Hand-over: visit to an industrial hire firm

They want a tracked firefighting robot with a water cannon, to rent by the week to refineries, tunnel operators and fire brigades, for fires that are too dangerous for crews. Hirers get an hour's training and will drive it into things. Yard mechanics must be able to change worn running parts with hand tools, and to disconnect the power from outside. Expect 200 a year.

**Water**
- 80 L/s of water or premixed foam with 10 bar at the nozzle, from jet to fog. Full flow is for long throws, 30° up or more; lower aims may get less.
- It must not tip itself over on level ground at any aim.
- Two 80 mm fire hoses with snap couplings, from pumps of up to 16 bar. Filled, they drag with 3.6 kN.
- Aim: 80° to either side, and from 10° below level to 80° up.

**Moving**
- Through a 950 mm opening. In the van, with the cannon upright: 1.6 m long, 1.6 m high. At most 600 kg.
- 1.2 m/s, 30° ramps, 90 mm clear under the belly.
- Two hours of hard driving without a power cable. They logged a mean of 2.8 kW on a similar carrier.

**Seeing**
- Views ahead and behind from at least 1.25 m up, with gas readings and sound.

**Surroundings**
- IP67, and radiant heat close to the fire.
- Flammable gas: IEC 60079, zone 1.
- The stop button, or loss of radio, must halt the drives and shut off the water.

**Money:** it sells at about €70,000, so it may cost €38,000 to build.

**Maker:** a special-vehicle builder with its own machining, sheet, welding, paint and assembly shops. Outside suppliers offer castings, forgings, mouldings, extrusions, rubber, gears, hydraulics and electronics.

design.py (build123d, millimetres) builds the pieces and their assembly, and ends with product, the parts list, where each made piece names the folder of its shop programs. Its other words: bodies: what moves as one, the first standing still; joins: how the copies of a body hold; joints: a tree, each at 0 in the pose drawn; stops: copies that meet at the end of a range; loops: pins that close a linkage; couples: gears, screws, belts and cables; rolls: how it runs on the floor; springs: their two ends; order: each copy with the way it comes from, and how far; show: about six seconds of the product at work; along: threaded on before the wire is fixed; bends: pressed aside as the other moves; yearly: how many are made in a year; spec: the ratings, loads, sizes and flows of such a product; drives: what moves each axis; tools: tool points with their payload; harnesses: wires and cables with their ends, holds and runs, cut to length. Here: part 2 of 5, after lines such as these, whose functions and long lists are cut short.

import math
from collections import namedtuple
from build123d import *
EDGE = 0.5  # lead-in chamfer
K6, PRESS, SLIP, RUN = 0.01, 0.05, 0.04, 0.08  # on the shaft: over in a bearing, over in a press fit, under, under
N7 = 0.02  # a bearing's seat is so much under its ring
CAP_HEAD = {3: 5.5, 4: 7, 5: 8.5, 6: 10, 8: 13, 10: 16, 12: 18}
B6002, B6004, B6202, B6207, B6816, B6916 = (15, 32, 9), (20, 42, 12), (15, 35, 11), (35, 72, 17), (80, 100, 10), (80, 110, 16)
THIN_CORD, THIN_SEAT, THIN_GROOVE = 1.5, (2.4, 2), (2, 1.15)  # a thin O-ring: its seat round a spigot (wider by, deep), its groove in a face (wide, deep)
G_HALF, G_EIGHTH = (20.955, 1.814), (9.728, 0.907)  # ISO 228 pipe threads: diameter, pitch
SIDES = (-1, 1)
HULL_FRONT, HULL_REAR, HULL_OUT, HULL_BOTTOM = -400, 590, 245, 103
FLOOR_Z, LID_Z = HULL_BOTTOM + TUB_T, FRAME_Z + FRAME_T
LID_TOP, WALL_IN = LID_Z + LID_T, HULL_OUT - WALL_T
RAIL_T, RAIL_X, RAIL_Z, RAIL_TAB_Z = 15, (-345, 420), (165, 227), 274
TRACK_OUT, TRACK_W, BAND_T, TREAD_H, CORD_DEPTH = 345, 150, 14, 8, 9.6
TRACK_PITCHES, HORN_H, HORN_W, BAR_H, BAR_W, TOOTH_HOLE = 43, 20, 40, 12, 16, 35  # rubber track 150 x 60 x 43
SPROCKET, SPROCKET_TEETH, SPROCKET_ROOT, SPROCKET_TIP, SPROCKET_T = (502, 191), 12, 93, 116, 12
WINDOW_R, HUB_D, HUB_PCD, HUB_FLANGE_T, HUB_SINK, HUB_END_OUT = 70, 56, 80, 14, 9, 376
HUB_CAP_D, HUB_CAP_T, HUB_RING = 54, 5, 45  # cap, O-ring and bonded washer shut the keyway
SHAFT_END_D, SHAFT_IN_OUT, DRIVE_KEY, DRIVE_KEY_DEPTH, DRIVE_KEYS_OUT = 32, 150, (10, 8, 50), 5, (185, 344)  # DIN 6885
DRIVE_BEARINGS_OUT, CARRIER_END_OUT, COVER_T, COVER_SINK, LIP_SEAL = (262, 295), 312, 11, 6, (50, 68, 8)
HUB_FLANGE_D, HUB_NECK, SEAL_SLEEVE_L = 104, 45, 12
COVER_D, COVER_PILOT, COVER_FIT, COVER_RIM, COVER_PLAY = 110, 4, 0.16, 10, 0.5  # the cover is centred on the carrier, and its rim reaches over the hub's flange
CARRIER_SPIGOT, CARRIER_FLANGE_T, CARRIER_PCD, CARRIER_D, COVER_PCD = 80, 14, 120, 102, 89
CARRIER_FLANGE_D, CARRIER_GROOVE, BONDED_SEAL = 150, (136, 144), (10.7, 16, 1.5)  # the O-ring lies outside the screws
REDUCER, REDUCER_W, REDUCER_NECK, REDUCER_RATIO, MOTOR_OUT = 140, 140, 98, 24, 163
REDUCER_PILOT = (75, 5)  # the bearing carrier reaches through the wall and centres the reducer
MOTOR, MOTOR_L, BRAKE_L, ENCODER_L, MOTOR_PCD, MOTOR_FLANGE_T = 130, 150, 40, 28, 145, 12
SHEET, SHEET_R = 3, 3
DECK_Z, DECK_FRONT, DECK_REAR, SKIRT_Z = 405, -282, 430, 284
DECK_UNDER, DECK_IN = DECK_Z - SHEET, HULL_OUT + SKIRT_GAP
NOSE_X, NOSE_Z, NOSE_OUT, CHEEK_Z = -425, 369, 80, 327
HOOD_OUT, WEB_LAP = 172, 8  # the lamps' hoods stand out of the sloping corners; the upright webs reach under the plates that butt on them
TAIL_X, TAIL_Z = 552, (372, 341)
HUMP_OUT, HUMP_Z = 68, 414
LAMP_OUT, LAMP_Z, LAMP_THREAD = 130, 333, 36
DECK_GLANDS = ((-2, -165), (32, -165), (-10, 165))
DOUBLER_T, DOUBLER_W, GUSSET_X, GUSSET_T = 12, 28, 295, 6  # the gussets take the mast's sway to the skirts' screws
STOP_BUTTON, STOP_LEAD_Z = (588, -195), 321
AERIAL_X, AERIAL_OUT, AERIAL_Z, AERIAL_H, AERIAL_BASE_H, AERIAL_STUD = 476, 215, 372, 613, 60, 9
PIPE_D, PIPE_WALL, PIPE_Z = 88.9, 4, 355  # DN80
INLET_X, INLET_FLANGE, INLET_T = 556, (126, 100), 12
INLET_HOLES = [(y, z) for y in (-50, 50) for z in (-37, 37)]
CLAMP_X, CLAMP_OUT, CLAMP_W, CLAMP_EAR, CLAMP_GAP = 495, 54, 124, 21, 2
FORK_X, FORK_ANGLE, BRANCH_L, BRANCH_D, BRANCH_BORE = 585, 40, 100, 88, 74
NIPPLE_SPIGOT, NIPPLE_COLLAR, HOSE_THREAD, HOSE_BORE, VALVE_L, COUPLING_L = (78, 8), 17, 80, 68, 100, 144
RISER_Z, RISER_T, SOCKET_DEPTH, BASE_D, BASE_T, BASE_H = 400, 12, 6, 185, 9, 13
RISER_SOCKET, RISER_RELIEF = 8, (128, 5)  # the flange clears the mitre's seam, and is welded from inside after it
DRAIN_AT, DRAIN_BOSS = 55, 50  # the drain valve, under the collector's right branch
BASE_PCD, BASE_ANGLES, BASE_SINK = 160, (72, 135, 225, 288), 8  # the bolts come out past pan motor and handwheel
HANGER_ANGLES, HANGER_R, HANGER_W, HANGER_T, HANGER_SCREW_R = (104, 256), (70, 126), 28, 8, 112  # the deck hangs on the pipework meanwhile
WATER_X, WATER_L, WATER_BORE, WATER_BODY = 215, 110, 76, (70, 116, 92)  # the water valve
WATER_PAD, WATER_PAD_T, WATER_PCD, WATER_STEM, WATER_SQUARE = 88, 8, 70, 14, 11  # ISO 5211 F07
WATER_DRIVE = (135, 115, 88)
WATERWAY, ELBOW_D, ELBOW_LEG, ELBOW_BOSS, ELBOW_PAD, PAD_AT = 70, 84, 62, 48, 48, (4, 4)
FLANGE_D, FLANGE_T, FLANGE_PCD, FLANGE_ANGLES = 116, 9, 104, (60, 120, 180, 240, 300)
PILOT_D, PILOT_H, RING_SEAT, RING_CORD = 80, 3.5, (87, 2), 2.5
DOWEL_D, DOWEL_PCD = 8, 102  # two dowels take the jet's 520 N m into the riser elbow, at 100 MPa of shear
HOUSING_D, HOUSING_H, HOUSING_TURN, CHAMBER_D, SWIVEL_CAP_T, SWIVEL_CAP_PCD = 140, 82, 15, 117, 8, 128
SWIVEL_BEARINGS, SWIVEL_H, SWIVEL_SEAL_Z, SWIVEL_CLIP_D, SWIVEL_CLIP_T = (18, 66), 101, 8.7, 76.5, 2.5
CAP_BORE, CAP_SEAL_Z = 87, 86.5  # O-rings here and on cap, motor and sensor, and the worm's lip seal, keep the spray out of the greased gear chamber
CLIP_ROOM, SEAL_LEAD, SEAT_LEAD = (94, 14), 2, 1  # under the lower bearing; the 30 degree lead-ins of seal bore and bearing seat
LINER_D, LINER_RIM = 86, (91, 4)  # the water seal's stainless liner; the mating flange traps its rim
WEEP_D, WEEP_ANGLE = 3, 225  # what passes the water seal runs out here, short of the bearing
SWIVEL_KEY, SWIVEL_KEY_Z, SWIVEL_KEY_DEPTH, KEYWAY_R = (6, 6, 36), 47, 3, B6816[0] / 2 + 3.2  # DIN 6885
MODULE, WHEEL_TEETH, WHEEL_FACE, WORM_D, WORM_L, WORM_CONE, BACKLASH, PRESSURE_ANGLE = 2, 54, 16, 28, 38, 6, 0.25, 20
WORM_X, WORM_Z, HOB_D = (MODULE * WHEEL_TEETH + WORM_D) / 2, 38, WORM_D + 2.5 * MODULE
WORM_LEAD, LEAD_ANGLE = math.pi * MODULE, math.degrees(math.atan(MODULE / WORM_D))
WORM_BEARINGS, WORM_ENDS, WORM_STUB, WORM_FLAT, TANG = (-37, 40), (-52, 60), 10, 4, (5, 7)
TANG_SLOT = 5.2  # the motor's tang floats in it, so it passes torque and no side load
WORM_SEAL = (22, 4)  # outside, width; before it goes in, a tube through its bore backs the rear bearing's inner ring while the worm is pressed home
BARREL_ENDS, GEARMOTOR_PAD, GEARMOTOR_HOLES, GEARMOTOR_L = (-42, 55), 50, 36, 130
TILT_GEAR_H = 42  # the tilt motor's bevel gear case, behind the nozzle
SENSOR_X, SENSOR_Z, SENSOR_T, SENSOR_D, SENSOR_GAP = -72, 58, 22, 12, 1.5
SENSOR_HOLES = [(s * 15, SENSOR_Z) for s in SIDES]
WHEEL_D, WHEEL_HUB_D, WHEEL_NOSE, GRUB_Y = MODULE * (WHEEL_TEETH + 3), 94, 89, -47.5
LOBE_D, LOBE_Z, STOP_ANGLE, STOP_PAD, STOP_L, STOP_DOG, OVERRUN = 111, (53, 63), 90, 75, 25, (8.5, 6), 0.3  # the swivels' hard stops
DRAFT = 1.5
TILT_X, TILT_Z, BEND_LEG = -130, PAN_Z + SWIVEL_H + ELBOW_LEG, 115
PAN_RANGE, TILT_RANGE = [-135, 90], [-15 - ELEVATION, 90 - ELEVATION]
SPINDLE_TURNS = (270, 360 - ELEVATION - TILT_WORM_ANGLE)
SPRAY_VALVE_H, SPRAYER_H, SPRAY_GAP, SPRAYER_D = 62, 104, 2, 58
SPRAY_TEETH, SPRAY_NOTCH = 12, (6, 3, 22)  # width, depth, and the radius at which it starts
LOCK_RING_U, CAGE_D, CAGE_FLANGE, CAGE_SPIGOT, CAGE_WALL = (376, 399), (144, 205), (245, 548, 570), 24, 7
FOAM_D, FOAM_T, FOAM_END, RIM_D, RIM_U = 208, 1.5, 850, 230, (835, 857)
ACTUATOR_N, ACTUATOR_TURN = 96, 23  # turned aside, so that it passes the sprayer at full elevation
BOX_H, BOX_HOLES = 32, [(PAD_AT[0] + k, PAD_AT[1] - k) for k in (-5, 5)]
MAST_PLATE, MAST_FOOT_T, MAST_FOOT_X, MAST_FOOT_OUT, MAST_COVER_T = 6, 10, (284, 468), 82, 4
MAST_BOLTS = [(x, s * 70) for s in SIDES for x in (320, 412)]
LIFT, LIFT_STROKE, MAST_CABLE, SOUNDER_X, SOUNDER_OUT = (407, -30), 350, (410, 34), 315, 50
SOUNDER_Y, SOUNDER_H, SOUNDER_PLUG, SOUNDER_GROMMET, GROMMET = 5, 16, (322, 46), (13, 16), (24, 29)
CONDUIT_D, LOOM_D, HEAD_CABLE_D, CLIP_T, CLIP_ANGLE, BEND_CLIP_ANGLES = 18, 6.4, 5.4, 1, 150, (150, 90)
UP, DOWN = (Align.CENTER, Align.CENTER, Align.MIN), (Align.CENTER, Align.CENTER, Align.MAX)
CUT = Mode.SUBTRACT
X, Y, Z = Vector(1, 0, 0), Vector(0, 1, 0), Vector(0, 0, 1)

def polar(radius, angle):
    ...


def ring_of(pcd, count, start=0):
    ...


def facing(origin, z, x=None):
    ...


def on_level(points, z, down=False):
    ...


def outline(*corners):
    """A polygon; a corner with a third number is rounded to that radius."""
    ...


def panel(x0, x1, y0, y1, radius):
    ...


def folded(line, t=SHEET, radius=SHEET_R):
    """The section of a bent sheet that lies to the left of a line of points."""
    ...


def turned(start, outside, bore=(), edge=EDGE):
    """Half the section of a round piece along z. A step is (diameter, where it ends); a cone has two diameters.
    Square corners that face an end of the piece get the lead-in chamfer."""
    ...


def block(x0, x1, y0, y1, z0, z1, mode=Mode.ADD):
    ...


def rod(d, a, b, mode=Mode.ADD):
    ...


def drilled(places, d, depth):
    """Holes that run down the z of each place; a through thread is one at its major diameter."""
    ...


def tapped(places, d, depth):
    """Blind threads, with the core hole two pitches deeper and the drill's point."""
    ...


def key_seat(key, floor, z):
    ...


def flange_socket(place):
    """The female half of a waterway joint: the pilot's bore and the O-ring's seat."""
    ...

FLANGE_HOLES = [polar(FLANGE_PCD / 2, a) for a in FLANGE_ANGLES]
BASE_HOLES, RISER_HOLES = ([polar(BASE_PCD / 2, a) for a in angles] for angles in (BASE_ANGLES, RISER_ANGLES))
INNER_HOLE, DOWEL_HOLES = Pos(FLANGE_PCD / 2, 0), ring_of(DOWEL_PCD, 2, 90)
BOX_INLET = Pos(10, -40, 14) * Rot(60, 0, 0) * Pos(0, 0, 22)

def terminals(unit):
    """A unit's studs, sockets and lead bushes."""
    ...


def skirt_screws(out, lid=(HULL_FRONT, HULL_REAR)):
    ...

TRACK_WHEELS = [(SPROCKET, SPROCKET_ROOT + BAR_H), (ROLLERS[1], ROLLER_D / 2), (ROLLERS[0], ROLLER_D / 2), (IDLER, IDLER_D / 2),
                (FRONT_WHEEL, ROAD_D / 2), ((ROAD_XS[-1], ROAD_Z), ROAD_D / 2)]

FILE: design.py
def track_line(depth):
    """The closed line round the wheels, so far outside the track's running face."""
    pairs = zip(TRACK_WHEELS, TRACK_WHEELS[1:] + TRACK_WHEELS[:1])
    leave = [math.degrees(math.atan2(b[1] - a[1], b[0] - a[0]) - math.acos((r - s) / math.dist(a, b))) for (a, r), (b, s) in pairs]
    arcs = []
    for (centre, r), first, last in zip(TRACK_WHEELS, leave[-1:] + leave, leave):
        arcs.append([Vector(centre) + Vector(polar(r + depth, first + (last - first) % 360 * k / 2)) for k in range(3)])
    with BuildSketch() as loop:
        with BuildLine():
            for arc, following in zip(arcs, arcs[1:] + arcs[:1]):
                ThreePointArc(*arc)
                Line(arc[-1], following[0])
        make_face()
    return loop.sketch


def track_stations(phase=0.5):
    """A place at each pitch of the cord, its y pointing into the loop; the first lies behind the sprocket."""
    cord = track_line(CORD_DEPTH).wire()
    start = cord.param_at_point((SPROCKET[0] + TRACK_WHEELS[0][1] + CORD_DEPTH, SPROCKET[1], 0))
    way = math.copysign(1, (cord % start).Y)
    spots = [(start + (k + phase) / TRACK_PITCHES) % 1 for k in range(TRACK_PITCHES)]
    return [facing(cord @ t, Z, (cord % t) * way) * Pos(0, CORD_DEPTH) for t in spots]


def make_track():
    """An endless steel cord and a forged steel core at each pitch lie in the rubber. The sprocket's teeth pass into the band
    and drive the cores between their guide horns; the wheels run beside them. With every damper shut the loop has 19 mm of slack,
    and it takes 59 to lift the cores over the teeth."""
    def wedge(root, tip, y0, y1):
        return outline((-root / 2, y0), (root / 2, y0), (tip / 2, y1), (-tip / 2, y1))
    bars, ground = track_stations(), BAND_T + TREAD_H
    with BuildPart() as track:
        for width, root, tip in ((TRACK_W, 36, 16), (TRACK_W / 2, 46, 28)):
            with BuildSketch():
                add(track_line(BAND_T))
                with Locations(*bars):
                    add(wedge(root, tip, 5 - BAND_T, -ground - 1))
                add(track_line(ground), mode=Mode.INTERSECT)
                add(track_line(0), mode=CUT)
            extrude(amount=width / 2, both=True)
        with BuildPart(mode=Mode.PRIVATE) as horn:
            extrude(wedge(25, 9, -2, HORN_H), HORN_W / 2, both=True)
            block(-HORN_W, HORN_W, BAR_H, HORN_H, -BAR_W / 2, BAR_W / 2, CUT)
        with Locations(*bars):
            add(horn.part)
        with Locations(*at(track_stations(0), Pos(0, -BAND_T / 2))):
            Box(TOOTH_HOLE, 2 * BAND_T, BAR_W, mode=CUT)
    return track.part


def make_sprocket():
    with BuildPart() as sprocket:
        with BuildSketch():
            Circle(SPROCKET_ROOT)
            with PolarLocations(0, SPROCKET_TEETH):
                add(outline((SPROCKET_ROOT - 4, -16.5), (SPROCKET_TIP, -9, 8), (SPROCKET_TIP, 9, 8), (SPROCKET_ROOT - 4, 16.5)))
            with PolarLocations(WINDOW_R, 6, 30):
                add(outline((-11, -17, 6), (11, -22, 6), (11, 22, 6), (-11, 17, 6)), mode=CUT)
            Circle(HUB_D / 2, mode=CUT)
            with Locations(*ring_of(HUB_PCD, 6)):
                Circle(8 / 2, mode=CUT)
        extrude(amount=SPROCKET_T / 2, both=True)
    return sprocket.part


def hub_blank():
    face = TRACK_OUT - SPROCKET_T / 2
    with BuildPart() as blank:
        revolve(turned(CARRIER_END_OUT, [(HUB_NECK + PRESS, face - HUB_FLANGE_T), (HUB_FLANGE_D, face), (HUB_D - 0.3, HUB_END_OUT)], [(SHAFT_END_D, HUB_END_OUT)], 1), Axis.Z)
    return blank.part


def make_sprocket_hub():
    face, width = TRACK_OUT - SPROCKET_T / 2, DRIVE_KEY[0]
    with BuildPart() as hub:
        add(hub_blank())
        bolts = on_level(ring_of(HUB_PCD, 6), face - HUB_FLANGE_T, down=True)
        drilled(bolts, 9, HUB_FLANGE_T)
        drilled(bolts, 15, HUB_SINK)
        block(0, SHAFT_END_D / 2 + 3.3, -width / 2, width / 2, CARRIER_END_OUT, HUB_END_OUT, CUT)
        with Locations((0, 0, HUB_END_OUT - THIN_GROOVE[1])):
            add(make_ring(HUB_RING, HUB_RING + 2 * THIN_GROOVE[0], THIN_GROOVE[1]), mode=CUT)
    return hub.part


def make_drive_shaft():
    (bore, _, width), (inner, outer) = B6207, DRIVE_BEARINGS_OUT
    with BuildPart() as shaft:
        revolve(turned(SHAFT_IN_OUT, [(SHAFT_END_D - SLIP, WALL_IN - REDUCER_PILOT[1] - 1), (bore - 0.2, inner), (bore + K6, inner + width), (44, outer),
                                      (bore + K6, CARRIER_END_OUT - 1), (SHAFT_END_D - SLIP, HUB_END_OUT - 1)]), Axis.Z)
        for z in DRIVE_KEYS_OUT:
            key_seat(DRIVE_KEY, SHAFT_END_D / 2 - DRIVE_KEY_DEPTH, z)
        tapped([(0, 0, HUB_END_OUT - 1)], 10, 20)
    return shaft.part


def carrier_blank():
    bore, seat, _ = B6207
    with BuildPart() as blank:
        revolve(turned(WALL_IN - REDUCER_PILOT[1],
                       [(REDUCER_PILOT[0] - SLIP, WALL_IN + 1), (CARRIER_SPIGOT - 0.3, HULL_OUT), (CARRIER_FLANGE_D, HULL_OUT + CARRIER_FLANGE_T), (CARRIER_D - COVER_FIT, CARRIER_END_OUT)],
                       [(bore, WALL_IN + 25), (62, DRIVE_BEARINGS_OUT[0]), (seat - N7, CARRIER_END_OUT - RING_SEAT[1]), (seat + 7, CARRIER_END_OUT)]), Axis.Z)
    return blank.part


def make_bearing_carrier():
    """Keeps the track's pull off the reducer. Its first 30 mm of bore are the shaft's flame path"""
    with BuildPart() as carrier:
        add(carrier_blank())
        with Locations((0, 0, HULL_OUT)):
            add(make_ring(*CARRIER_GROOVE, RING_SEAT[1]), mode=CUT)
        drilled(on_level(ring_of(CARRIER_PCD, 6), HULL_OUT + CARRIER_FLANGE_T), 11, CARRIER_FLANGE_T)
        tapped(on_level(ring_of(COVER_PCD, 4, 45), CARRIER_END_OUT), 5, 9)
    return carrier.part


def make_seal_sleeve(stock=0):
    """The lip's track: hardened stainless steel, plunge ground, and pulled off the hub when worn"""
    return make_ring(HUB_NECK - 2 * stock, LIP_SEAL[0] + 2 * stock, SEAL_SLEEVE_L, EDGE + stock)


def make_seal_cover():
    """The greased gap between its rim and the hub's flange keeps grit from the lip"""
    (shaft, seat, width), rim = LIP_SEAL, COVER_T + COVER_RIM
    with BuildPart() as cover:
        revolve(turned(-COVER_PILOT, [(COVER_D, rim)], [(CARRIER_D, 0), (shaft + 7, COVER_T - width), (seat, COVER_T), (HUB_FLANGE_D + 2 * COVER_PLAY, rim)]), Axis.Z)
        screws = on_level(ring_of(COVER_PCD, 4, 45), COVER_T)
        drilled(screws, 5.5, COVER_T)
        drilled(screws, 9.5, COVER_SINK)
    return cover.part


def make_reducer_case():
    """Output along z with a mounting face on either side, input toward -x."""
    half, side = REDUCER / 2, REDUCER_W / 2
    with BuildPart() as case:
        extrude(panel(-half, half, -half, half, 14), side, both=True)
        extrude(Plane.YZ.offset(-REDUCER_NECK) * panel(-MOTOR / 2, MOTOR / 2, -MOTOR / 2, MOTOR / 2, 8), REDUCER_NECK - half + 10)
        Hole(60.2 / 2)
        rod(121, (0, 0, 20), (0, 0, 42.2), CUT)
        rod(40.2, (0, 0, 0), (-REDUCER_NECK, 0, 0), CUT)
        drilled([MOTOR_FACE], 110, 5)
        drilled([MOTOR_FACE * Pos(p) for p in ring_of(MOTOR_PCD, 4, 45)], 8, 16)
        for s in SIDES:
            drilled(on_level(ring_of(CARRIER_PCD, 6), s * side, down=s < 0), 10, 20)
            drilled(on_level([(0, 0)], s * side, down=s < 0), REDUCER_PILOT[0], REDUCER_PILOT[1] + 1)
    return case.part


def make_reducer_output():
    end = REDUCER_W / 2 - REDUCER_PILOT[1] - 2
    with BuildPart() as output:
        revolve(turned(-end, [(60, 20.2), (120, 42), (60, end)], [(SHAFT_END_D, end)]), Axis.Z)
        block(0, SHAFT_END_D / 2 + 3.3, -DRIVE_KEY[0] / 2, DRIVE_KEY[0] / 2, -REDUCER_W, REDUCER_W, CUT)
    return output.part


def make_reducer_input():
    with BuildPart() as pinion:
        revolve(turned(31 - REDUCER_NECK, [(40, -8)]), Axis.Z)
        drilled([(0, 0, -8)], 22, 44)
        block(0, 13.8, -3, 3, -52, -8, CUT)
    return pinion.part


MOTOR_FACE = facing((-REDUCER_NECK, 0, 0), -X, Y)


def make_motor_stator():
    half, corner = MOTOR / 2, 40
    with BuildPart() as stator:
        extrude(panel(-half, half, -half, half, 8), MOTOR_FLANGE_T)
        with BuildSketch() as case:
            Rectangle(MOTOR, MOTOR)
            chamfer(case.vertices(), corner)
        extrude(amount=MOTOR_L)
        Cylinder((110 - SLIP) / 2, 4, align=DOWN)
        block(half, half + 18, -22, 22, 30, 74)
        rod(71, (0, 0, 20), (0, 0, MOTOR_L - 20), CUT)
        Hole(22.2 / 2)
        drilled(on_level(ring_of(MOTOR_PCD, 4, 45), MOTOR_FLANGE_T), 9, MOTOR_FLANGE_T)
        terminals("Motor stator")
    return stator.part


def make_motor_rotor():
    with BuildPart() as rotor:
        revolve(turned(-52, [(22, 21), (70, MOTOR_L - 21), (22, MOTOR_L + BRAKE_L - 2), (9, MOTOR_L + BRAKE_L + 18)]), Axis.Z)
        block(0, 13.5, -3, 3, -48, -12)
    return rotor.part


def make_motor_brake():
    with BuildPart() as brake:
        revolve(turned(MOTOR_L, [(112, MOTOR_L + BRAKE_L)], [(22.2, MOTOR_L + BRAKE_L)], 2), Axis.Z)
        terminals("Motor brake")
    return brake.part


def make_motor_encoder():
    foot = MOTOR_L + BRAKE_L
    with BuildPart() as encoder:
        revolve(turned(foot, [(64, foot + ENCODER_L)], edge=2), Axis.Z)
        rod(9.2, (0, 0, foot), (0, 0, foot + 20), CUT)
        terminals("Motor encoder")
    return encoder.part


# ================================================================ deck
LAMPS = [facing((NOSE_X - SHEET, s * LAMP_OUT, LAMP_Z), -X, Y) for s in SIDES]
CORNER_RUN = Vector(NOSE_X - DECK_FRONT, 0, CHEEK_Z - DECK_UNDER)
HOOD_RUN = CORNER_RUN * ((NOSE_Z - DECK_UNDER) / CORNER_RUN.Z)
HOOD_X, HOOD_W = DECK_FRONT + HOOD_RUN.X, HOOD_OUT - NOSE_OUT - SHEET
NOSE_WING = [(NOSE_OUT, SKIRT_Z), (DECK_IN, SKIRT_Z), (DECK_IN, CHEEK_Z), (HOOD_OUT, CHEEK_Z), (HOOD_OUT, NOSE_Z), (NOSE_OUT + SHEET, NOSE_Z)]
SKIRT_SHOULDER = (DECK_FRONT - 8, DECK_UNDER - SHEET_R - 1)  # the skirt's front slope ends short of the bend
TAIL_W = DECK_IN - HUMP_OUT
TAIL_SLOPE = Vector(TAIL_X - DECK_REAR, 0, TAIL_Z[1] - TAIL_Z[0]).normalized()
AERIAL_FOOT_Z = TAIL_Z[0] + (AERIAL_X - DECK_REAR) * TAIL_SLOPE.Z / TAIL_SLOPE.X


def corner_plane(side):
    return facing((DECK_FRONT, 0, DECK_UNDER), CORNER_RUN.cross(Y * side), CORNER_RUN) * Pos(0, 0, -side * SHEET / 2)


def make_deck():
    with BuildPart() as deck:
        section = folded([(-DECK_IN, SKIRT_Z), (-DECK_IN, DECK_UNDER), (DECK_IN, DECK_UNDER), (DECK_IN, SKIRT_Z)])
        extrude(Plane.YZ.offset(NOSE_X) * section, TAIL_X - NOSE_X)
        side = outline((NOSE_X, SKIRT_Z), (TAIL_X, SKIRT_Z), (TAIL_X, TAIL_Z[1], 6), (DECK_REAR, TAIL_Z[0], 3), (DECK_REAR, DECK_Z + 1),
                       (DECK_FRONT, DECK_Z + 1), (DECK_FRONT, SKIRT_SHOULDER[1]), SKIRT_SHOULDER, (NOSE_X, CHEEK_Z))
        extrude(Plane.XZ * side, DECK_IN + 2 * SHEET, both=True, mode=Mode.INTERSECT)
        drilled([(0, 0, DECK_Z)], BASE_D + 3, SHEET)
        drilled(on_level(DECK_GLANDS, DECK_Z), 25.5, SHEET)
        drilled(on_level([MAST_CABLE], DECK_Z), GROMMET[1] + 1, SHEET)
        drilled(on_level([SOUNDER_PLUG], DECK_Z), SOUNDER_GROMMET[1] + 1, SHEET)
        drilled(on_level(MAST_BOLTS + [polar(HANGER_SCREW_R, a) for a in HANGER_ANGLES], DECK_Z), 9, SHEET)
        drilled(on_level([LIFT], DECK_Z), 12, SHEET)
        drilled(skirt_screws(DECK_IN + SHEET), 6, SHEET)
    return deck.part


def make_nose():
    """The front plate; its middle is folded back as a ridge between the lamps' hoods."""
    relief, front = NOSE_Z - 2 * SHEET_R, NOSE_X - SHEET
    with BuildPart() as nose:
        extrude(Plane.XZ * folded([(NOSE_X, SKIRT_Z), (NOSE_X, NOSE_Z), (DECK_FRONT, DECK_UNDER)]), NOSE_OUT, both=True)
        wing = [*NOSE_WING, (NOSE_OUT + SHEET, relief), (NOSE_OUT, relief)]
        for s in SIDES:
            extrude(Plane.YZ.offset(front) * outline(*[(s * y, z) for y, z in wing]), SHEET)
        drilled(LAMPS, LAMP_THREAD + EDGE, SHEET)
    return nose.part


def make_nose_corner():
    inner, outer, hood, end = NOSE_OUT + SHEET, HOOD_OUT + SHEET, HOOD_RUN.length, CORNER_RUN.length
    with BuildPart() as corner:
        extrude(outline((0, inner), (hood, inner), (hood, outer), (end, outer), (end, DECK_IN), (0, DECK_IN)), SHEET / 2, both=True)
    return corner.part


def make_nose_web():
    with BuildPart() as web:
        extrude(outline((DECK_FRONT, DECK_UNDER), (NOSE_X, NOSE_Z), (NOSE_X, NOSE_Z - WEB_LAP), (HOOD_X, NOSE_Z - WEB_LAP), (DECK_FRONT, DECK_UNDER - WEB_LAP)),
                SHEET / 2, both=True)
    return web.part


def make_hood_top():
    rear = HOOD_X + SHEET * CORNER_RUN.normalized().Z
    with BuildPart() as top:
        block(NOSE_X, rear, -HOOD_W / 2, HOOD_W / 2, 0, SHEET)
    return top.part


def make_hood_side():
    with BuildPart() as side:
        extrude(outline((HOOD_X, NOSE_Z), (NOSE_X, NOSE_Z), (NOSE_X, CHEEK_Z - WEB_LAP), (HOOD_X, NOSE_Z - WEB_LAP)), SHEET / 2, both=True)
    return side.part


def make_left_tail():
    with BuildPart() as tail:
        section = folded([(TAIL_X, LID_TOP + 1), (TAIL_X, TAIL_Z[1]), (DECK_REAR, TAIL_Z[0]), (DECK_REAR, DECK_UNDER)])
        extrude(Plane.XZ.offset(HUMP_OUT) * section, TAIL_W)
        block(DECK_REAR - SHEET, DECK_REAR, -DECK_IN, SHEET_R - DECK_IN, DECK_UNDER - SHEET_R, DECK_UNDER, CUT)
        drilled([facing((AERIAL_X, -AERIAL_OUT, AERIAL_FOOT_Z), TAIL_SLOPE.cross(Y))], 20.5, SHEET)
        extrude(Plane.YZ.offset(TAIL_X) * panel(STOP_BUTTON[1] - 9, STOP_BUTTON[1] + 9, LID_Z, STOP_LEAD_Z + 7, 5), -SHEET, mode=CUT)
    return tail.part


def make_right_tail():
    with BuildPart() as tail:
        mirror(make_left_tail(), Plane.XZ)
    return tail.part


def make_hump():
    inner, under = HUMP_OUT - SHEET, HUMP_Z - SHEET
    with BuildPart() as hump:
        extrude(Plane.YZ.offset(DECK_REAR) * folded([(-inner, LID_TOP + 1), (-inner, under), (inner, under), (inner, LID_TOP + 1)]), INLET_X - DECK_REAR)
        block(DECK_REAR, MAST_FOOT_X[1] + 1, -HUMP_OUT, HUMP_OUT, DECK_Z, HUMP_Z, CUT)
        drilled(on_level([(CLAMP_X, s * CLAMP_OUT) for s in SIDES], HUMP_Z), 12, SHEET)  # for the pipe clamp's screws
    return hump.part


def make_deck_doubler():
    xs = [x for x, y in MAST_BOLTS if y > 0]
    with BuildPart() as doubler:
        extrude(panel(GUSSET_X - 20, xs[1] + 12, -DOUBLER_W / 2, DOUBLER_W / 2, 3), -DOUBLER_T)
        drilled([(x, 0) for x in xs], 8, DOUBLER_T)
    return doubler.part


def make_deck_gusset():
    inner, under, foot = MAST_BOLTS[-1][1] + DOUBLER_W / 2, DECK_UNDER - DOUBLER_T, LID_TOP + 4
    with BuildPart() as gusset:
        extrude(outline((inner, under), (inner, DECK_UNDER), (DECK_IN - 6, DECK_UNDER), (DECK_IN, DECK_UNDER - 6), (DECK_IN, foot), (DECK_IN - 12, foot),
                        (inner - DOUBLER_W, under - 8), (inner - DOUBLER_W, under)), GUSSET_T / 2, both=True)
    return gusset.part


def make_aerial_seat():
    with BuildPart() as seat:
        revolve(turned(-20, [(18, 0)]), Axis.Z)
        Hole(10 / 2)
    return seat.part


# ================================================================ pipework
INLET = facing((INLET_X, 0, PIPE_Z), X, Y)
BRANCHES = [facing(polar(BRANCH_L, s * FORK_ANGLE), polar(1, s * FORK_ANGLE), Z) for s in SIDES]
DRAIN_SEAT = facing((*polar(DRAIN_AT, FORK_ANGLE), -DRAIN_BOSS), -Z)


def mitred_pipe(length):
    with BuildPart() as pipe:
        with BuildSketch(Plane.XY.offset(-PIPE_D)):
            Circle(PIPE_D / 2)
            Circle(PIPE_D / 2 - PIPE_WALL, mode=CUT)
        extrude(amount=PIPE_D + length)
        split(bisect_by=Plane((0, 0, 0), z_dir=Z - X))
    return pipe.part


def make_main_pipe():
    return mitred_pipe(WATER_X - WATER_L / 2)


def make_inlet_pipe():
    return make_ring(PIPE_D - 2 * PIPE_WALL, PIPE_D, INLET_X - INLET_T + SOCKET_DEPTH - WATER_X - WATER_L / 2)


WATER_FACE = facing((0, -WATER_PAD, 0), Y, X)
WATER_SCREWS = [WATER_FACE * Pos(p) for p in ring_of(WATER_PCD, 4, 45)]


def make_water_valve():
    """Its middle, with seat and disc, unbolts from between the two weld ends"""
    length, width, height = WATER_BODY
    with BuildPart() as valve:
        rod(PIPE_D, (-WATER_L / 2, 0, 0), (WATER_L / 2, 0, 0))
        extrude(Plane.YZ * panel(-width / 2, width / 2, -height / 2, height / 2, 10), length / 2, both=True)
        with Locations(Plane.YZ), GridLocations(width - 20, height - 20, 2, 2):
            Cylinder(CAP_HEAD[8] / 2, length + 16)
        rod(30, (0, 0, 0), WATER_FACE.position)
        extrude(WATER_FACE * panel(-35, 35, -35, 35, 8), WATER_PAD_T)
        rod(WATER_BORE, (-WATER_L / 2, 0, 0), (WATER_L / 2, 0, 0), CUT)
        rod(WATER_STEM + 0.1, (0, width / 2 - 6, 0), WATER_FACE.position, CUT)
        drilled(at(WATER_SCREWS, WATER_PAD_T), 9, WATER_PAD_T)
    return valve.part


def stem_square(mode=Mode.ADD):
    with Locations(WATER_FACE):
        Box(WATER_SQUARE, WATER_SQUARE, 16, align=DOWN, mode=mode)


def make_valve_disc():
    with BuildPart() as disc:
        Sphere(WATER_BORE / 2 - 0.05)
        Box(6, WATER_BORE, WATER_BORE, mode=Mode.INTERSECT)
        rod(WATER_STEM, (0, WATER_BODY[1] / 2 - 6.1, 0), WATER_FACE.position)
        stem_square()
    return disc.part


def make_valve_actuator():
    length, depth, height = WATER_DRIVE
    with BuildPart() as case:
        extrude(WATER_FACE * panel(-length / 2, length / 2, -height / 2, height / 2, 12), -depth)
        drilled([WATER_FACE], 26.1, 24.1)
        drilled(WATER_SCREWS, 8, 12)
        terminals("Valve actuator")
    return case.part


def make_valve_coupling():
    with BuildPart() as coupling:
        with Locations(WATER_FACE * Pos(0, 0, -EDGE)):
            Cylinder(26 / 2, 24 - EDGE, align=DOWN)
        stem_square(CUT)
    return coupling.part


def make_riser_pipe():
    return mitred_pipe(RISER_Z + RISER_SOCKET - PIPE_Z)


def pipe_flange(d, t, socket=SOCKET_DEPTH, relief=()):
    return turned(-t, [(d, 0), (PILOT_D - RUN, PILOT_H)],
                  [*relief, (PIPE_D + 0.3, socket - t), ((PIPE_D - 2 * PIPE_WALL, WATERWAY + 2), -1), (WATERWAY + 2, PILOT_H)])


def make_riser_flange():
    width, depth = RISER_RELIEF
    with BuildPart() as flange:
        revolve(pipe_flange(BASE_D, RISER_T, RISER_SOCKET, [((width, PIPE_D + 12), depth - RISER_T)]), Axis.Z)
        drilled(BASE_HOLES, 13.5, RISER_T)
        drilled(RISER_HOLES, 6.6, RISER_T)
    return flange.part


def make_deck_hanger():
    with BuildPart() as hanger:
        extrude(panel(*HANGER_R, -HANGER_W / 2, HANGER_W / 2, 4), -HANGER_T)
        drilled([(HANGER_SCREW_R, 0)], 8, HANGER_T)
    return hanger.part


def make_inlet_flange():
    width, height = INLET_FLANGE
    with BuildPart() as flange:
        revolve(pipe_flange(160, INLET_T), Axis.Z)
        extrude(panel(-width / 2, width / 2, -height / 2, height / 2, 10), INLET_T, both=True, mode=Mode.INTERSECT)
        drilled(INLET_HOLES, 11, INLET_T)
    return flange.part


def make_monitor_post():
    with BuildPart() as post:
        revolve(turned(LID_TOP - RISER_Z, [(28, 0)]), Axis.Z)
        tapped([(0, 0)], 12, 24)
    return post.part


def clamp_screws(y):
    return [facing((s * CLAMP_OUT, y, 0), Y) for s in SIDES]


def make_pipe_saddle():
    with BuildPart() as saddle:
        with BuildSketch():
            add(panel(-CLAMP_W / 2, CLAMP_W / 2, LID_TOP - PIPE_Z, -CLAMP_GAP / 2, 1))
            Circle(PIPE_D / 2, mode=CUT)
        extrude(amount=RAIL_T / 2, both=True)
        tapped(clamp_screws(-CLAMP_GAP / 2), 6, 12)
    return saddle.part


def make_pipe_clamp():
    """Welded on the pipe. Its screws draw it across the gap, and squeeze the pipe into the saddle"""
    with BuildPart() as clamp:
        with BuildSketch():
            Circle(PIPE_D / 2 + 8)
            Rectangle(CLAMP_W, PIPE_D, align=(Align.CENTER, Align.MAX), mode=CUT)
            Rectangle(CLAMP_W, CLAMP_EAR, mode=CUT)
            add(panel(-CLAMP_W / 2, CLAMP_W / 2, CLAMP_GAP / 2, CLAMP_EAR, 1))
            Circle(PIPE_D / 2, mode=CUT)
        extrude(amount=RAIL_T / 2, both=True)
        drilled(clamp_screws(CLAMP_EAR), 6.6, CLAMP_EAR)
    return clamp.part


def collector_run(d, past=0):
    """The Y of the collector at one diameter, running so far past its three faces."""
    with BuildPart() as run:
        for s in SIDES:
            with BuildPart(mode=Mode.PRIVATE) as half:
                with BuildLine() as path:
                    FilletPolyline((INLET_X - FORK_X - past, 0), (0, 0), polar(BRANCH_L + past, s * FORK_ANGLE), radius=BRANCH_D / 2 + 2)
                with BuildSketch(Plane.YZ.offset(INLET_X - FORK_X - past)):
                    Circle(d / 2)
                sweep(path=path.line)
                split(bisect_by=Plane((0, 0, 0), z_dir=Y * s))
            add(half.part)
    return run.part

def collector_flange():
    y, z = (size / 2 for size in INLET_FLANGE)
    lean = z * math.tan(math.radians(DRAFT))
    return outline((-y - lean, 0), (-y, -z, 10), (y, -z, 10), (y + lean, 0), (y, z, 10), (-y, z, 10))


def collector_body(stock=0):
    with BuildPart() as body:
        add(collector_run(BRANCH_D, stock))
        extrude(Plane.YZ.offset(INLET_X - FORK_X - stock) * collector_flange(), INLET_T + stock)
        with Locations(DRAIN_SEAT):
            Cone(19, 17, DRAIN_BOSS, align=DOWN)
        fillet(body.faces().filter_by(GeomType.CONE).edges().filter_by(GeomType.BSPLINE), 3)
    return body.part


def make_collector():
    face = facing((INLET_X - FORK_X, 0, 0), -X, Y)
    with BuildPart() as collector:
        add(collector_body())
        add(collector_run(BRANCH_BORE, 1), mode=CUT)
        flange_socket(face)
        drilled([face * Pos(p) for p in INLET_HOLES], 10, INLET_T)
        drilled(BRANCHES, *NIPPLE_SPIGOT)
        drilled([DRAIN_SEAT], G_HALF[0], DRAIN_BOSS)
    return collector.part


def make_drain_valve():
    """Pressure shuts it; without pressure it opens, and empties the waterway from its lowest point"""
    with BuildPart() as valve:
        with BuildSketch():
            RegularPolygon(27 / 2, 6, major_radius=False)
        extrude(amount=10)
        revolve(turned(-11, [(G_HALF[0], 0), (22, 24)]), Axis.Z)
        drilled([(0, 0, 24)], 10, 8)
    return valve.part


def make_inlet_nipple():
    end = NIPPLE_COLLAR + 20
    with BuildPart() as nipple:
        revolve(turned(1 - NIPPLE_SPIGOT[1], [(NIPPLE_SPIGOT[0] - 0.2, 0), (BRANCH_D, NIPPLE_COLLAR), (HOSE_THREAD - 3, NIPPLE_COLLAR + 4), (HOSE_THREAD, end)], [(HOSE_BORE, end)]), Axis.Z)
    return nipple.part


def make_check_valve():
    with BuildPart() as valve:
        with BuildSketch():
            RegularPolygon(44, 8, major_radius=False, rotation=22.5)
        extrude(amount=30)
        revolve(turned(30, [((84, 92), 45), (92, 62), ((92, 80), 78), (88, VALVE_L), (HOSE_THREAD, VALVE_L + 16)], edge=0), Axis.Z)
        rod(26, (32, -36, 52), (32, 36, 52))
        rod(16, (32, -42, 52), (32, 42, 52))
        rod(18, (0, 0, 90), (-58, 0, 90))
        Hole(HOSE_BORE / 2)
        drilled([Rot(180, 0, 0)], HOSE_THREAD, 21)
    return valve.part


def make_hose_coupling():
    with BuildPart() as coupling:
        revolve(turned(0, [(88, 18), (82, 50), (86, 72), (78, 77), (84, 86), (76, 91), (80, 100), (74, 104), (76, COUPLING_L)],
                       [(HOSE_THREAD, 17), (HOSE_BORE, COUPLING_L)], 1), Axis.Z)
        for s in SIDES:
            rod(10, (s * 36, 0, 108), (s * 47, 0, 108))
    return coupling.part


# ================================================================ monitor: the swivel that pan and tilt share
WORM_AXIS = facing((WORM_X, 0, WORM_Z), Y, -X)
GEARMOTOR_SCREWS = [(s * GEARMOTOR_HOLES / 2, t * GEARMOTOR_HOLES / 2) for s in SIDES for t in SIDES]
SENSOR_FACE = facing((SENSOR_X, 0, 0), -X, -Y)
SEAT_MOUTH = SWIVEL_BEARINGS[0] + B6816[2]
STOP_SEAT = facing((*polar(STOP_PAD, STOP_ANGLE), SENSOR_Z), polar(1, STOP_ANGLE))


def make_base_flange():
    with BuildPart() as base:
        revolve(turned(0, [(BASE_D, BASE_T), (HOUSING_D - 6, BASE_H), (PILOT_D - RUN, BASE_H + PILOT_H)],
                       [RING_SEAT, (PILOT_D, PILOT_H + EDGE), (WATERWAY, BASE_H + PILOT_H)], 0.3), Axis.Z)
        drilled(on_level(BASE_HOLES, BASE_T), 13.5, BASE_T)
        drilled(on_level(RISER_HOLES, BASE_T), 6, BASE_T)
        screws = on_level(ring_of(FLANGE_PCD, 6, HOUSING_TURN), 0, down=True)
        drilled(screws, 6.6, BASE_H)
        drilled(screws, 11, BASE_SINK)
    return base.part


def housing_body(stock=0):
    """The casting's outside, drafted both ways from the worm's plane."""
    parting, half, slope = Plane.XY.offset(WORM_Z), GEARMOTOR_PAD / 2, math.tan(math.radians(DRAFT))
    with BuildPart() as body:
        revolve(turned(-stock, [((HOUSING_D - 2 * slope * (WORM_Z + stock), HOUSING_D), WORM_Z),
                                ((HOUSING_D, HOUSING_D - 2 * slope * (HOUSING_H + stock - WORM_Z)), HOUSING_H + stock)]), Axis.Z)
        revolve(WORM_AXIS * turned(BARREL_ENDS[0] - 1, [((8, 38), BARREL_ENDS[0]), ((38, 46), BARREL_ENDS[0] + 4), (46, BARREL_ENDS[1] - 6)]), Axis((WORM_X, 0, WORM_Z), Y))
        pad = panel(WORM_X - half - 1, WORM_X + half + 1, BARREL_ENDS[1] - 14, BARREL_ENDS[1] + 3, 3)
        seat = panel(SENSOR_X - 3, SENSOR_X + 14, -22, 22, 3)
        for s in SIDES:
            extrude(parting * pad, s * half, taper=DRAFT)
            extrude(parting * seat, s * 32, taper=DRAFT)
        extrude(parting * Rot(0, 0, STOP_ANGLE) * panel(STOP_PAD - 14, STOP_PAD + 2, -13, 13, 3), 32, taper=DRAFT)
    return body.part


def make_swivel_housing():
    motor_face = WORM_AXIS * Pos(0, 0, BARREL_ENDS[1])
    depth = BARREL_ENDS[1] - WORM_BEARINGS[0]
    with BuildPart() as housing:
        add(housing_body())
        block(WORM_X - GEARMOTOR_PAD / 2 - 2, HOUSING_D, BARREL_ENDS[1], HOUSING_D, 0, HOUSING_H, CUT)
        block(-HOUSING_D, SENSOR_X, -HOUSING_D, HOUSING_D, 0, HOUSING_H, CUT)
        block(-HOUSING_D, HOUSING_D, STOP_PAD, HOUSING_D, 0, HOUSING_H, CUT)
        top = [(0, 0, HOUSING_H)]
        seat = B6816[1] - N7
        for d, floor in ((CHAMBER_D, SEAT_MOUTH), (seat, SWIVEL_BEARINGS[0]), CLIP_ROOM, (LINER_D, 0)):
            drilled(top, d, HOUSING_H - floor)
        with Locations((0, 0, SEAT_MOUTH)):
            Cone(seat / 2, seat / 2 + SEAT_LEAD * math.tan(math.radians(30)), SEAT_LEAD, align=DOWN, mode=CUT)
        for place, d in ((top[0], CHAMBER_D), (motor_face, B6202[1]), (SENSOR_FACE * Pos(0, SENSOR_Z), SENSOR_D)):
            drilled([place], d + THIN_SEAT[0], THIN_SEAT[1])
        drilled([facing((*polar(HOUSING_D / 2, WEEP_ANGLE), CLIP_ROOM[1] + 2), polar(1, WEEP_ANGLE))], WEEP_D, 25)
        drilled([STOP_SEAT], 12, STOP_L)
        drilled([Rot(180, 0, 0)], *LINER_RIM)
        tapped(on_level(ring_of(SWIVEL_CAP_PCD, 8, 22.5), HOUSING_H), 5, 10)
        tapped(on_level(ring_of(FLANGE_PCD, 6, HOUSING_TURN), 0, down=True), 6, 12.5)
        for d, deep in ((B6202[1] - N7, depth), (24, depth + 1), (WORM_SEAL[0], depth + 10)):
            drilled([motor_face], d, deep)
        with Locations(WORM_AXIS * Pos(0, 0, BARREL_ENDS[0])):
            Cone(WORM_SEAL[0] / 2 + 1, WORM_SEAL[0] / 2, 1, align=DOWN, mode=CUT)
        tapped([motor_face * Pos(p) for p in GEARMOTOR_SCREWS], 4, 9)
        drilled([SENSOR_FACE * Pos(0, SENSOR_Z)], SENSOR_D + 0.5, 20)
        tapped([SENSOR_FACE * Pos(p) for p in SENSOR_HOLES], 4, 9.5)
    return housing.part


def make_seal_liner():
    """The turning O-ring runs in its polished bore and the flange's O-ring lies in its foot, so the housing stays dry"""
    top, mouth = CLIP_ROOM[1], PILOT_D + 2 * SEAL_LEAD * math.tan(math.radians(30))
    with BuildPart() as liner:
        revolve(turned(0, [(LINER_RIM[0] - 0.4, LINER_RIM[1]), (LINER_D + PRESS, top)], [RING_SEAT, (PILOT_D, top - SEAL_LEAD), ((PILOT_D, mouth), top)], 0.3), Axis.Z)
    return liner.part


def make_swivel_cap():
    top = HOUSING_H + SWIVEL_CAP_T
    with BuildPart() as cap:
        revolve(turned(SWIVEL_BEARINGS[1], [(CHAMBER_D - RUN, HOUSING_H), (HOUSING_D, top)], [(B6916[1] - N7, HOUSING_H), (102, HOUSING_H + 1), (CAP_BORE, top)]), Axis.Z)
        drilled(on_level(ring_of(SWIVEL_CAP_PCD, 8, 22.5), top), 5.5, SWIVEL_CAP_T)
    return cap.part


def make_spindle():
    d, lower, groove = B6816[0], SWIVEL_BEARINGS[0], 1.7
    with BuildPart() as spindle:
        revolve(turned(PILOT_H + 1, [(d - 0.2, SWIVEL_SEAL_Z - groove), (d - 4, SWIVEL_SEAL_Z + groove), (d - 0.2, lower - SWIVEL_CLIP_T - 0.15), (SWIVEL_CLIP_D, lower),
                                     (d + K6, HOUSING_H), (CAP_BORE - 0.6, CAP_SEAL_Z - groove), (CAP_BORE - 4, CAP_SEAL_Z + groove),
                                     (CAP_BORE - 0.6, SWIVEL_H - 10), (FLANGE_D, SWIVEL_H), (PILOT_D - RUN, SWIVEL_H + PILOT_H)],
                       [(WATERWAY, SWIVEL_H + PILOT_H)]), Axis.Z)
        key_seat(SWIVEL_KEY, d / 2 - SWIVEL_KEY_DEPTH, SWIVEL_KEY_Z)
        drilled(on_level([(-x, y) for x, y in FLANGE_HOLES], SWIVEL_H), 6, 10)
    return spindle.part


def throat_rise(z):
    return HOB_D / 2 - math.sqrt((HOB_D / 2) ** 2 - z ** 2)


def tooth_gap(z):
    """The worm wheel's involute gap on +x, so far from its middle plane."""
    pitch, angle, rise = MODULE * WHEEL_TEETH / 2, math.radians(PRESSURE_ANGLE), throat_rise(z)
    radii = [pitch + rise + k * 1.25 * MODULE for k in (-1, 0, 1)]
    rolls = [math.acos(pitch * math.cos(angle) / r) for r in radii]
    width, twist = WORM_LEAD / 2 + BACKLASH - 2 * rise * math.tan(angle), z * math.tan(math.radians(LEAD_ANGLE)) / pitch
    halves = [width / (2 * pitch) - math.tan(angle) + angle + math.tan(a) - a for a in rolls]
    right, left = ([polar(r, math.degrees(twist + s * h)) for r, h in zip(radii, halves)] for s in SIDES)
    with BuildSketch() as gap:
        with BuildLine():
            ThreePointArc(*right)
            Line(right[-1], left[-1])
            ThreePointArc(*left)
            Line(left[0], right[0])
        make_face()
    return Pos(0, 0, WORM_Z + z) * gap.face()


def hub_keyway():
    block(0, KEYWAY_R, -SWIVEL_KEY[0] / 2, SWIVEL_KEY[0] / 2, 0, HOUSING_H, CUT)


def make_worm_wheel():
    """Its throated teeth wrap the worm and touch it along a line: 210 MPa at tilt's working 63 N m and 360 at its peak"""
    with BuildPart() as gap:
        loft([tooth_gap(k * WHEEL_FACE / 3.8) for k in range(-2, 3)])
    with BuildPart() as wheel:
        revolve(turned(SWIVEL_BEARINGS[0] + B6816[2], [(WHEEL_NOSE, WORM_Z - WHEEL_FACE / 2), (WHEEL_D, WORM_Z + WHEEL_FACE / 2), (WHEEL_HUB_D, LOBE_Z[0])],
                       [(B6816[0] + 0.1, LOBE_Z[0])], 0.3), Axis.Z)
        with Locations((0, 0, WORM_Z)):
            Torus(WORM_X, WORM_D / 2 - MODULE, mode=CUT)
        with PolarLocations(0, WHEEL_TEETH, 180 / WHEEL_TEETH):
            add(gap.part, mode=CUT)
        hub_keyway()
    return wheel.part


def stop_lobe(turn, reach, stock=0):
    first, last = (STOP_ANGLE - turn + end + s * OVERRUN for end, s in zip(reach, SIDES))
    with BuildSketch() as lobe:
        Circle(LOBE_D / 2 + stock)
        add(outline((0, 0), *[polar(LOBE_D, first + (last - first) * k / 4) for k in range(5)]), mode=CUT)
        for end in (first, last):
            Rectangle(LOBE_D, STOP_DOG[0], rotation=end, align=(Align.MIN, Align.CENTER), mode=CUT)
        Circle(WHEEL_NOSE / 2 + 1 + stock)
        fillet(lobe.vertices().sort_by_distance((0, 0, 0))[:2], 4.5)
    return lobe.sketch


def stop_collar(turn, reach):
    """Its lobe meets the stop screw just outside each end of the range. The home sensor sees the lobe on one side of
    home and the gap on the other, so the controller always knows which way home lies"""
    with BuildPart() as collar:
        add(stop_blank())
        extrude(stop_lobe(turn, reach), HOUSING_H, mode=Mode.INTERSECT)
        hub_keyway()
    return collar.part


def stop_blank():
    with BuildPart() as blank:
        revolve(turned(LOBE_Z[0], [(LOBE_D + 2, LOBE_Z[1]), (WHEEL_NOSE, SWIVEL_BEARINGS[1])], [(B6816[0] + 0.1, SWIVEL_BEARINGS[1])], 0.3), Axis.Z)
    return blank.part


def make_pan_stop():
    return stop_collar(SPINDLE_TURNS[0], PAN_RANGE)


def make_tilt_stop():
    return stop_collar(SPINDLE_TURNS[1], TILT_RANGE)


def make_stop_screw():
    dog, length = STOP_DOG
    with BuildPart() as screw:
        with BuildSketch():
            RegularPolygon(16 / 2, 6, major_radius=False)
        extrude(amount=9)
        revolve(turned(-STOP_L, [(dog, length - STOP_L), (12, 0)], edge=0), Axis.Z)
    return screw.part


def worm_blank(stock=0):
    """The thread's ends are coned, so that it runs out without a feather edge."""
    (bore, _, width), (rear, front) = B6202, WORM_BEARINGS
    tip, end, run, journal = WORM_D + 2 * MODULE, WORM_L / 2, WORM_CONE, bore + K6 + 2 * stock
    with BuildPart() as blank:
        revolve(turned(WORM_ENDS[0], [(WORM_STUB - SLIP + 2 * stock, rear), (journal, rear + width), (20, -end), ((20, tip), run - end), (tip, end - run), ((tip, 20), end),
                                      (20, front), (journal, front + width), (14, WORM_ENDS[1])], edge=0.3), Axis.Z)
    return blank.part


def make_worm():
    """Single start, right hand, with hardened and polished flanks; its lead angle of 4 degrees holds the aim without a brake"""
    root, tip, flank = WORM_D / 2 - 1.25 * MODULE, WORM_D / 2 + MODULE + 0.5, math.tan(math.radians(PRESSURE_ANGLE))
    narrow, wide = (WORM_LEAD / 4 + (r - WORM_D / 2) * flank for r in (root, tip))
    mouth = TANG_SLOT / 2 + EDGE
    with BuildPart() as groove:
        sweep(Plane.XZ * outline((root, -narrow), (tip, -wide), (tip, wide), (root, narrow)), Edge.make_helix(WORM_LEAD, WORM_LEAD, WORM_D / 2), is_frenet=True)
    with BuildPart() as worm:
        add(worm_blank(), rotation=(0, 0, 90))
        for k in range(-4, 4):
            with Locations((0, 0, k * WORM_LEAD)):
                add(groove.part, mode=CUT)
        block(-10, 10, -TANG_SLOT / 2, TANG_SLOT / 2, WORM_ENDS[1] - TANG[1], WORM_ENDS[1], CUT)
        extrude(Plane.YZ * outline((-mouth, WORM_ENDS[1]), (0, WORM_ENDS[1] - mouth), (mouth, WORM_ENDS[1])), 10, both=True, mode=CUT)
        block(WORM_FLAT, 10, -10, 10, WORM_ENDS[0], WORM_ENDS[0] + 8, CUT)
    return worm.part


def make_handwheel():
    hub, web, rim = -BARREL_ENDS[0] + 1.5, 70, 80
    with BuildPart() as wheel:
        revolve(turned(hub, [(20, web), ((45, 50), web + 2.5), (50, rim - 2.5), ((50, 45), rim)], [(WORM_STUB, rim - 5), ((34, 39), rim)]), Axis.Z)
        drilled(on_level(ring_of(27, 6), rim), 6, rim - web)
        drilled([facing((10, 0, -GRUB_Y), X)], 4, 10)
    return wheel.part


def make_gearmotor():
    half = GEARMOTOR_PAD / 2
    with BuildPart() as motor:
        extrude(panel(-half, half, -half, half, 6), 8)
        revolve(turned(WORM_BEARINGS[1] + B6202[2] - BARREL_ENDS[1], [(B6202[1] - RUN, 0), (42, 55), (40, 58), (42, GEARMOTOR_L - 18), (38, GEARMOTOR_L)]), Axis.Z)
        rod(26, (0, 0, -5), (0, 0, 7), CUT)
        rod(12.1, (0, 0, 0), (0, 0, 30), CUT)
        drilled(on_level(GEARMOTOR_SCREWS, 8), 4.5, 8)
        terminals("Gear motor")
    return motor.part


def make_gearmotor_shaft():
    end = WORM_ENDS[1] - BARREL_ENDS[1]
    with BuildPart() as shaft:
        rod(12, (0, 0, end - TANG[1] + EDGE), (0, 0, 29.9))
        for s in SIDES:
            block(-7, 7, s * (TANG[0] - SLIP) / 2, s * 7, -TANG[1], end + 0.1, CUT)
    return shaft.part


def make_tilt_motor():
    """The return bend lies close behind the tilt worm's stub, so this motor's output runs through to the handwheel"""
    half, can = GEARMOTOR_PAD / 2, facing((0, 0, TILT_GEAR_H / 2), -Y, X)
    with BuildPart() as motor:
        extrude(panel(-half, half, -half, half, 6), TILT_GEAR_H)
        revolve(turned(WORM_BEARINGS[1] + B6202[2] - BARREL_ENDS[1], [(B6202[1] - RUN, 1)]), Axis.Z)
        revolve(can * turned(0, [(40, 55), (38, 58), (40, GEARMOTOR_L - 18), (38, GEARMOTOR_L)]), can.z_axis)
        rod(26, (0, 0, -5), (0, 0, 7), CUT)
        rod(12.1, (0, 0, 0), (0, 0, 30), CUT)
        rod(WORM_STUB + 0.1, (0, 0, 0), (0, 0, TILT_GEAR_H), CUT)
        drilled(on_level(GEARMOTOR_SCREWS, TILT_GEAR_H), 4.5, TILT_GEAR_H)
        terminals("Tilt motor")
    return motor.part


def make_tilt_motor_shaft():
    end = TILT_GEAR_H + 20
    with BuildPart() as shaft:
        add(make_gearmotor_shaft())
        revolve(turned(20, [(WORM_STUB - SLIP, end)]), Axis.Z)
        block(WORM_FLAT, 10, -10, 10, TILT_GEAR_H + 2, end, CUT)
    return shaft.part


def make_home_sensor():
    with BuildPart() as sensor:
        extrude(panel(-22, 22, 6, 70, 4), SENSOR_T)
        rod(SENSOR_D, (0, SENSOR_Z, 0), (0, SENSOR_Z, SENSOR_X + LOBE_D / 2 + SENSOR_GAP))
        drilled(on_level(SENSOR_HOLES, SENSOR_T), 4.5, SENSOR_T)
        terminals("Home sensor")
    return sensor.part


# ================================================================ monitor: waterways
ELBOW_FACES = [facing(X * ELBOW_LEG, X, Y), facing(Y * ELBOW_LEG, Y, X)]
BEND_FACES = [facing((0, 0, 0), -Y, -Z), facing((TILT_X, SWIVEL_H, 0), -Y, X)]


def clip_seat(face, angle):
    return face * Rot(0, 0, angle) * Pos(FLANGE_PCD / 2, 0, -FLANGE_T) * Rot(180, 0, 0)


def elbow_run(d, past=0):
    end, radius = ELBOW_LEG + past, ELBOW_LEG - FLANGE_T
    with BuildPart() as run:
        with BuildLine() as path:
            FilletPolyline((end, 0), (0, 0), (0, end), radius=radius)
        with BuildSketch(Plane.YZ.offset(end)):
            Circle(d / 2)
        sweep(path=path.line)
    return run.part


def elbow_body(stock=0):
    with BuildPart() as body:
        add(elbow_run(ELBOW_D))
        with Locations(*[face * Pos(0, 0, stock) for face in ELBOW_FACES]):
            Cylinder(FLANGE_D / 2, FLANGE_T + stock, align=DOWN)
        rod(34, (0, 0, 0), (-ELBOW_BOSS - stock, 0, 0))
        with Locations(PAD_AT):
            Cone(16, 14, ELBOW_PAD, align=UP)
    return body.part


def elbow():
    with BuildPart() as casting:
        add(elbow_body())
        add(elbow_run(WATERWAY, 1), mode=CUT)
        for face in ELBOW_FACES:
            flange_socket(face)
            drilled([face * Pos(p) for p in FLANGE_HOLES], 6.6, FLANGE_T)
        drilled([facing(-X * ELBOW_BOSS, -X)], G_HALF[0], ELBOW_BOSS)
    return casting.part


def make_riser_elbow():
    """Its ports feed the curtain sprayer (G1/2) and the pressure gauge (G1/8)."""
    with BuildPart() as riser:
        add(elbow())
        drilled(on_level([PAD_AT], ELBOW_PAD), G_EIGHTH[0], ELBOW_PAD)
        drilled([clip_seat(ELBOW_FACES[0], CLIP_ANGLE)], 5, FLANGE_T)
        drilled([ELBOW_FACES[1] * Pos(p) for p in DOWEL_HOLES], DOWEL_D, FLANGE_T)
        tapped([ELBOW_FACES[1] * INNER_HOLE], 6, FLANGE_T + 2)
    return riser.part


def make_outlet_elbow():
    """Its port takes the drain plug (G1/2), its pad the terminal box."""
    with BuildPart() as outlet:
        add(elbow())
        tapped(on_level(BOX_HOLES, ELBOW_PAD), 5, 10)
    return outlet.part


def bend_run(d, past=0):
    with BuildPart() as run:
        with BuildLine() as path:
            Line((0, -past), (0, BEND_LEG))
            CenterArc((TILT_X / 2, BEND_LEG), -TILT_X / 2, 0, 180)
            Line((TILT_X, BEND_LEG), (TILT_X, SWIVEL_H - past))
        with BuildSketch(Plane.XZ.offset(past)):
            Circle(d / 2)
        sweep(path=path.line)
    return run.part


def bend_body(stock=0):
    with BuildPart() as body:
        add(bend_run(ELBOW_D))
        with Locations(*[face * Pos(0, 0, stock) for face in BEND_FACES]):
            Cylinder(FLANGE_D / 2, FLANGE_T + stock, align=DOWN)
    return body.part


def make_return_bend():
    with BuildPart() as bend:
        add(bend_body())
        with Locations(*BEND_FACES):
            Cylinder((PILOT_D - RUN) / 2, PILOT_H, align=UP)
        add(bend_run(WATERWAY, PILOT_H + 1), mode=CUT)
        for face, d in zip(BEND_FACES, (6, 6.6)):
            drilled([face * Pos(p) for p in FLANGE_HOLES], d, FLANGE_T)
        drilled(map(clip_seat, BEND_FACES, BEND_CLIP_ANGLES), 5, FLANGE_T)
        drilled([BEND_FACES[0] * Pos(p) for p in DOWEL_HOLES], DOWEL_D, FLANGE_T)
        drilled([BEND_FACES[0] * INNER_HOLE], 6.6, FLANGE_T)
    return bend.part


def make_flange_dowel():
    """Its grooved half is driven into the riser elbow"""
    with BuildPart() as dowel:
        revolve(turned(0, [(DOWEL_D + PRESS, FLANGE_T), (DOWEL_D, 2 * FLANGE_T)], edge=0), Axis.Z)
        chamfer(dowel.edges().filter_by(GeomType.CIRCLE).sort_by(Axis.Z)[::3], 0.8)
    return dowel.part


def make_spray_valve():
    with BuildPart() as valve:
        with BuildSketch():
            RegularPolygon(14, 6, major_radius=False, rotation=30)
        extrude(amount=SPRAY_VALVE_H)
        Cylinder(G_HALF[0] / 2, 12, align=DOWN)
        rod(36, (8, 0, 24), (30, 0, 24))
        rod(24, (30, 0, 24), (56, 0, 24))
        rod(14, (56, 0, 24), (96, 0, 24))
        Hole(13 / 2)
        drilled([(0, 0, SPRAY_VALVE_H)], G_HALF[0], 16)
    return valve.part


def make_valve_coil():
    with BuildPart() as coil:
        extrude(Plane.YZ.offset(56) * panel(-19, 19, 2, 44, 6), 45)
        rod(14, (56, 0, 24), (96, 0, 24), CUT)
        terminals("Valve coil")
    return coil.part


def make_sprayer_body():
    """Water leaves by six holes under the cap, which spreads it into a curtain over the robot."""
    with BuildPart() as body:
        revolve(turned(-15, [(G_HALF[0], -4), (18, 0), (40, 20), (46, 26), (41, 82), ((41, 27), 94), (27, SPRAYER_H)]), Axis.Z)
        rod(14, (0, 0, -15), (0, 0, 80), CUT)
        drilled(on_level(ring_of(15, 6), SPRAYER_H), 3.5, 34)
        tapped([(0, 0, SPRAYER_H)], 6, 14)
    return body.part


def make_sprayer_cap():
    """The teeth on its rim break the curtain into drops."""
    width, depth, start = SPRAY_NOTCH
    with BuildPart() as cap:
        revolve(turned(0, [(11, SPRAY_GAP), (SPRAYER_D, 16), ((SPRAYER_D, 48), 20)]), Axis.Z)
        Hole(6.6 / 2)
        drilled([(0, 0, 20)], 11, 7)
        with BuildSketch():
            with PolarLocations(SPRAYER_D / 2, SPRAY_TEETH, 180 / SPRAY_TEETH):
                SlotCenterToCenter(SPRAYER_D - 2 * start, width)
        extrude(amount=SPRAY_GAP + depth, mode=CUT)
    return cap.part


def make_pressure_gauge():
    with BuildPart() as gauge:
        rod(G_EIGHTH[0], (0, 0, -8), (0, 0, 0))
        block(-6, 6, -6, 6, 0, 8)
        rod(50, (0, -11, 28), (0, 11, 28))
        rod(43, (0, -11, 28), (0, -9, 28), CUT)
    return gauge.part


def make_drain_plug():
    with BuildPart() as plug:
        with BuildSketch():
            RegularPolygon(13, 6, major_radius=False)
        extrude(amount=5)
        Cylinder(G_HALF[0] / 2, 12, align=DOWN)
    return plug.part


def make_terminal_box():
    plan = panel(-36, 44, -48, 40, 6)
    with BuildPart() as box:
        extrude(plan, BOX_H)
        fillet(box.edges().group_by(Axis.Z)[-1], 3)
        drilled(on_level(BOX_HOLES, BOX_H), 5.5, BOX_H)
        with BuildSketch(Plane.XY.offset(BOX_H - 8)):  # the lid's seam and screws
            add(plan)
            offset(amount=-0.8, mode=CUT)
        extrude(amount=0.8, mode=CUT)
        with Locations(plan.center() + Z * BOX_H), GridLocations(64, 72, 2, 2):
            Cylinder(7 / 2, 1.5, align=UP)
        with Locations(BOX_INLET):
            Cylinder(12, 22, align=DOWN)
        terminals("Terminal box")
    return box.part


# ================================================================ nozzle and foam barrel: z along the jet, x to its upper side
ACTUATOR_SIDE = Rot(0, 0, ACTUATOR_TURN)
FOAM_SCREWS = [facing((*polar(FOAM_D / 2, a), CAGE_FLANGE[2] + CAGE_SPIGOT / 2), polar(1, a)) for a in range(45, 360, 90)]


def on_flat(holes, out):
    return [facing((n, -out, u), -Y) for n, u in holes]
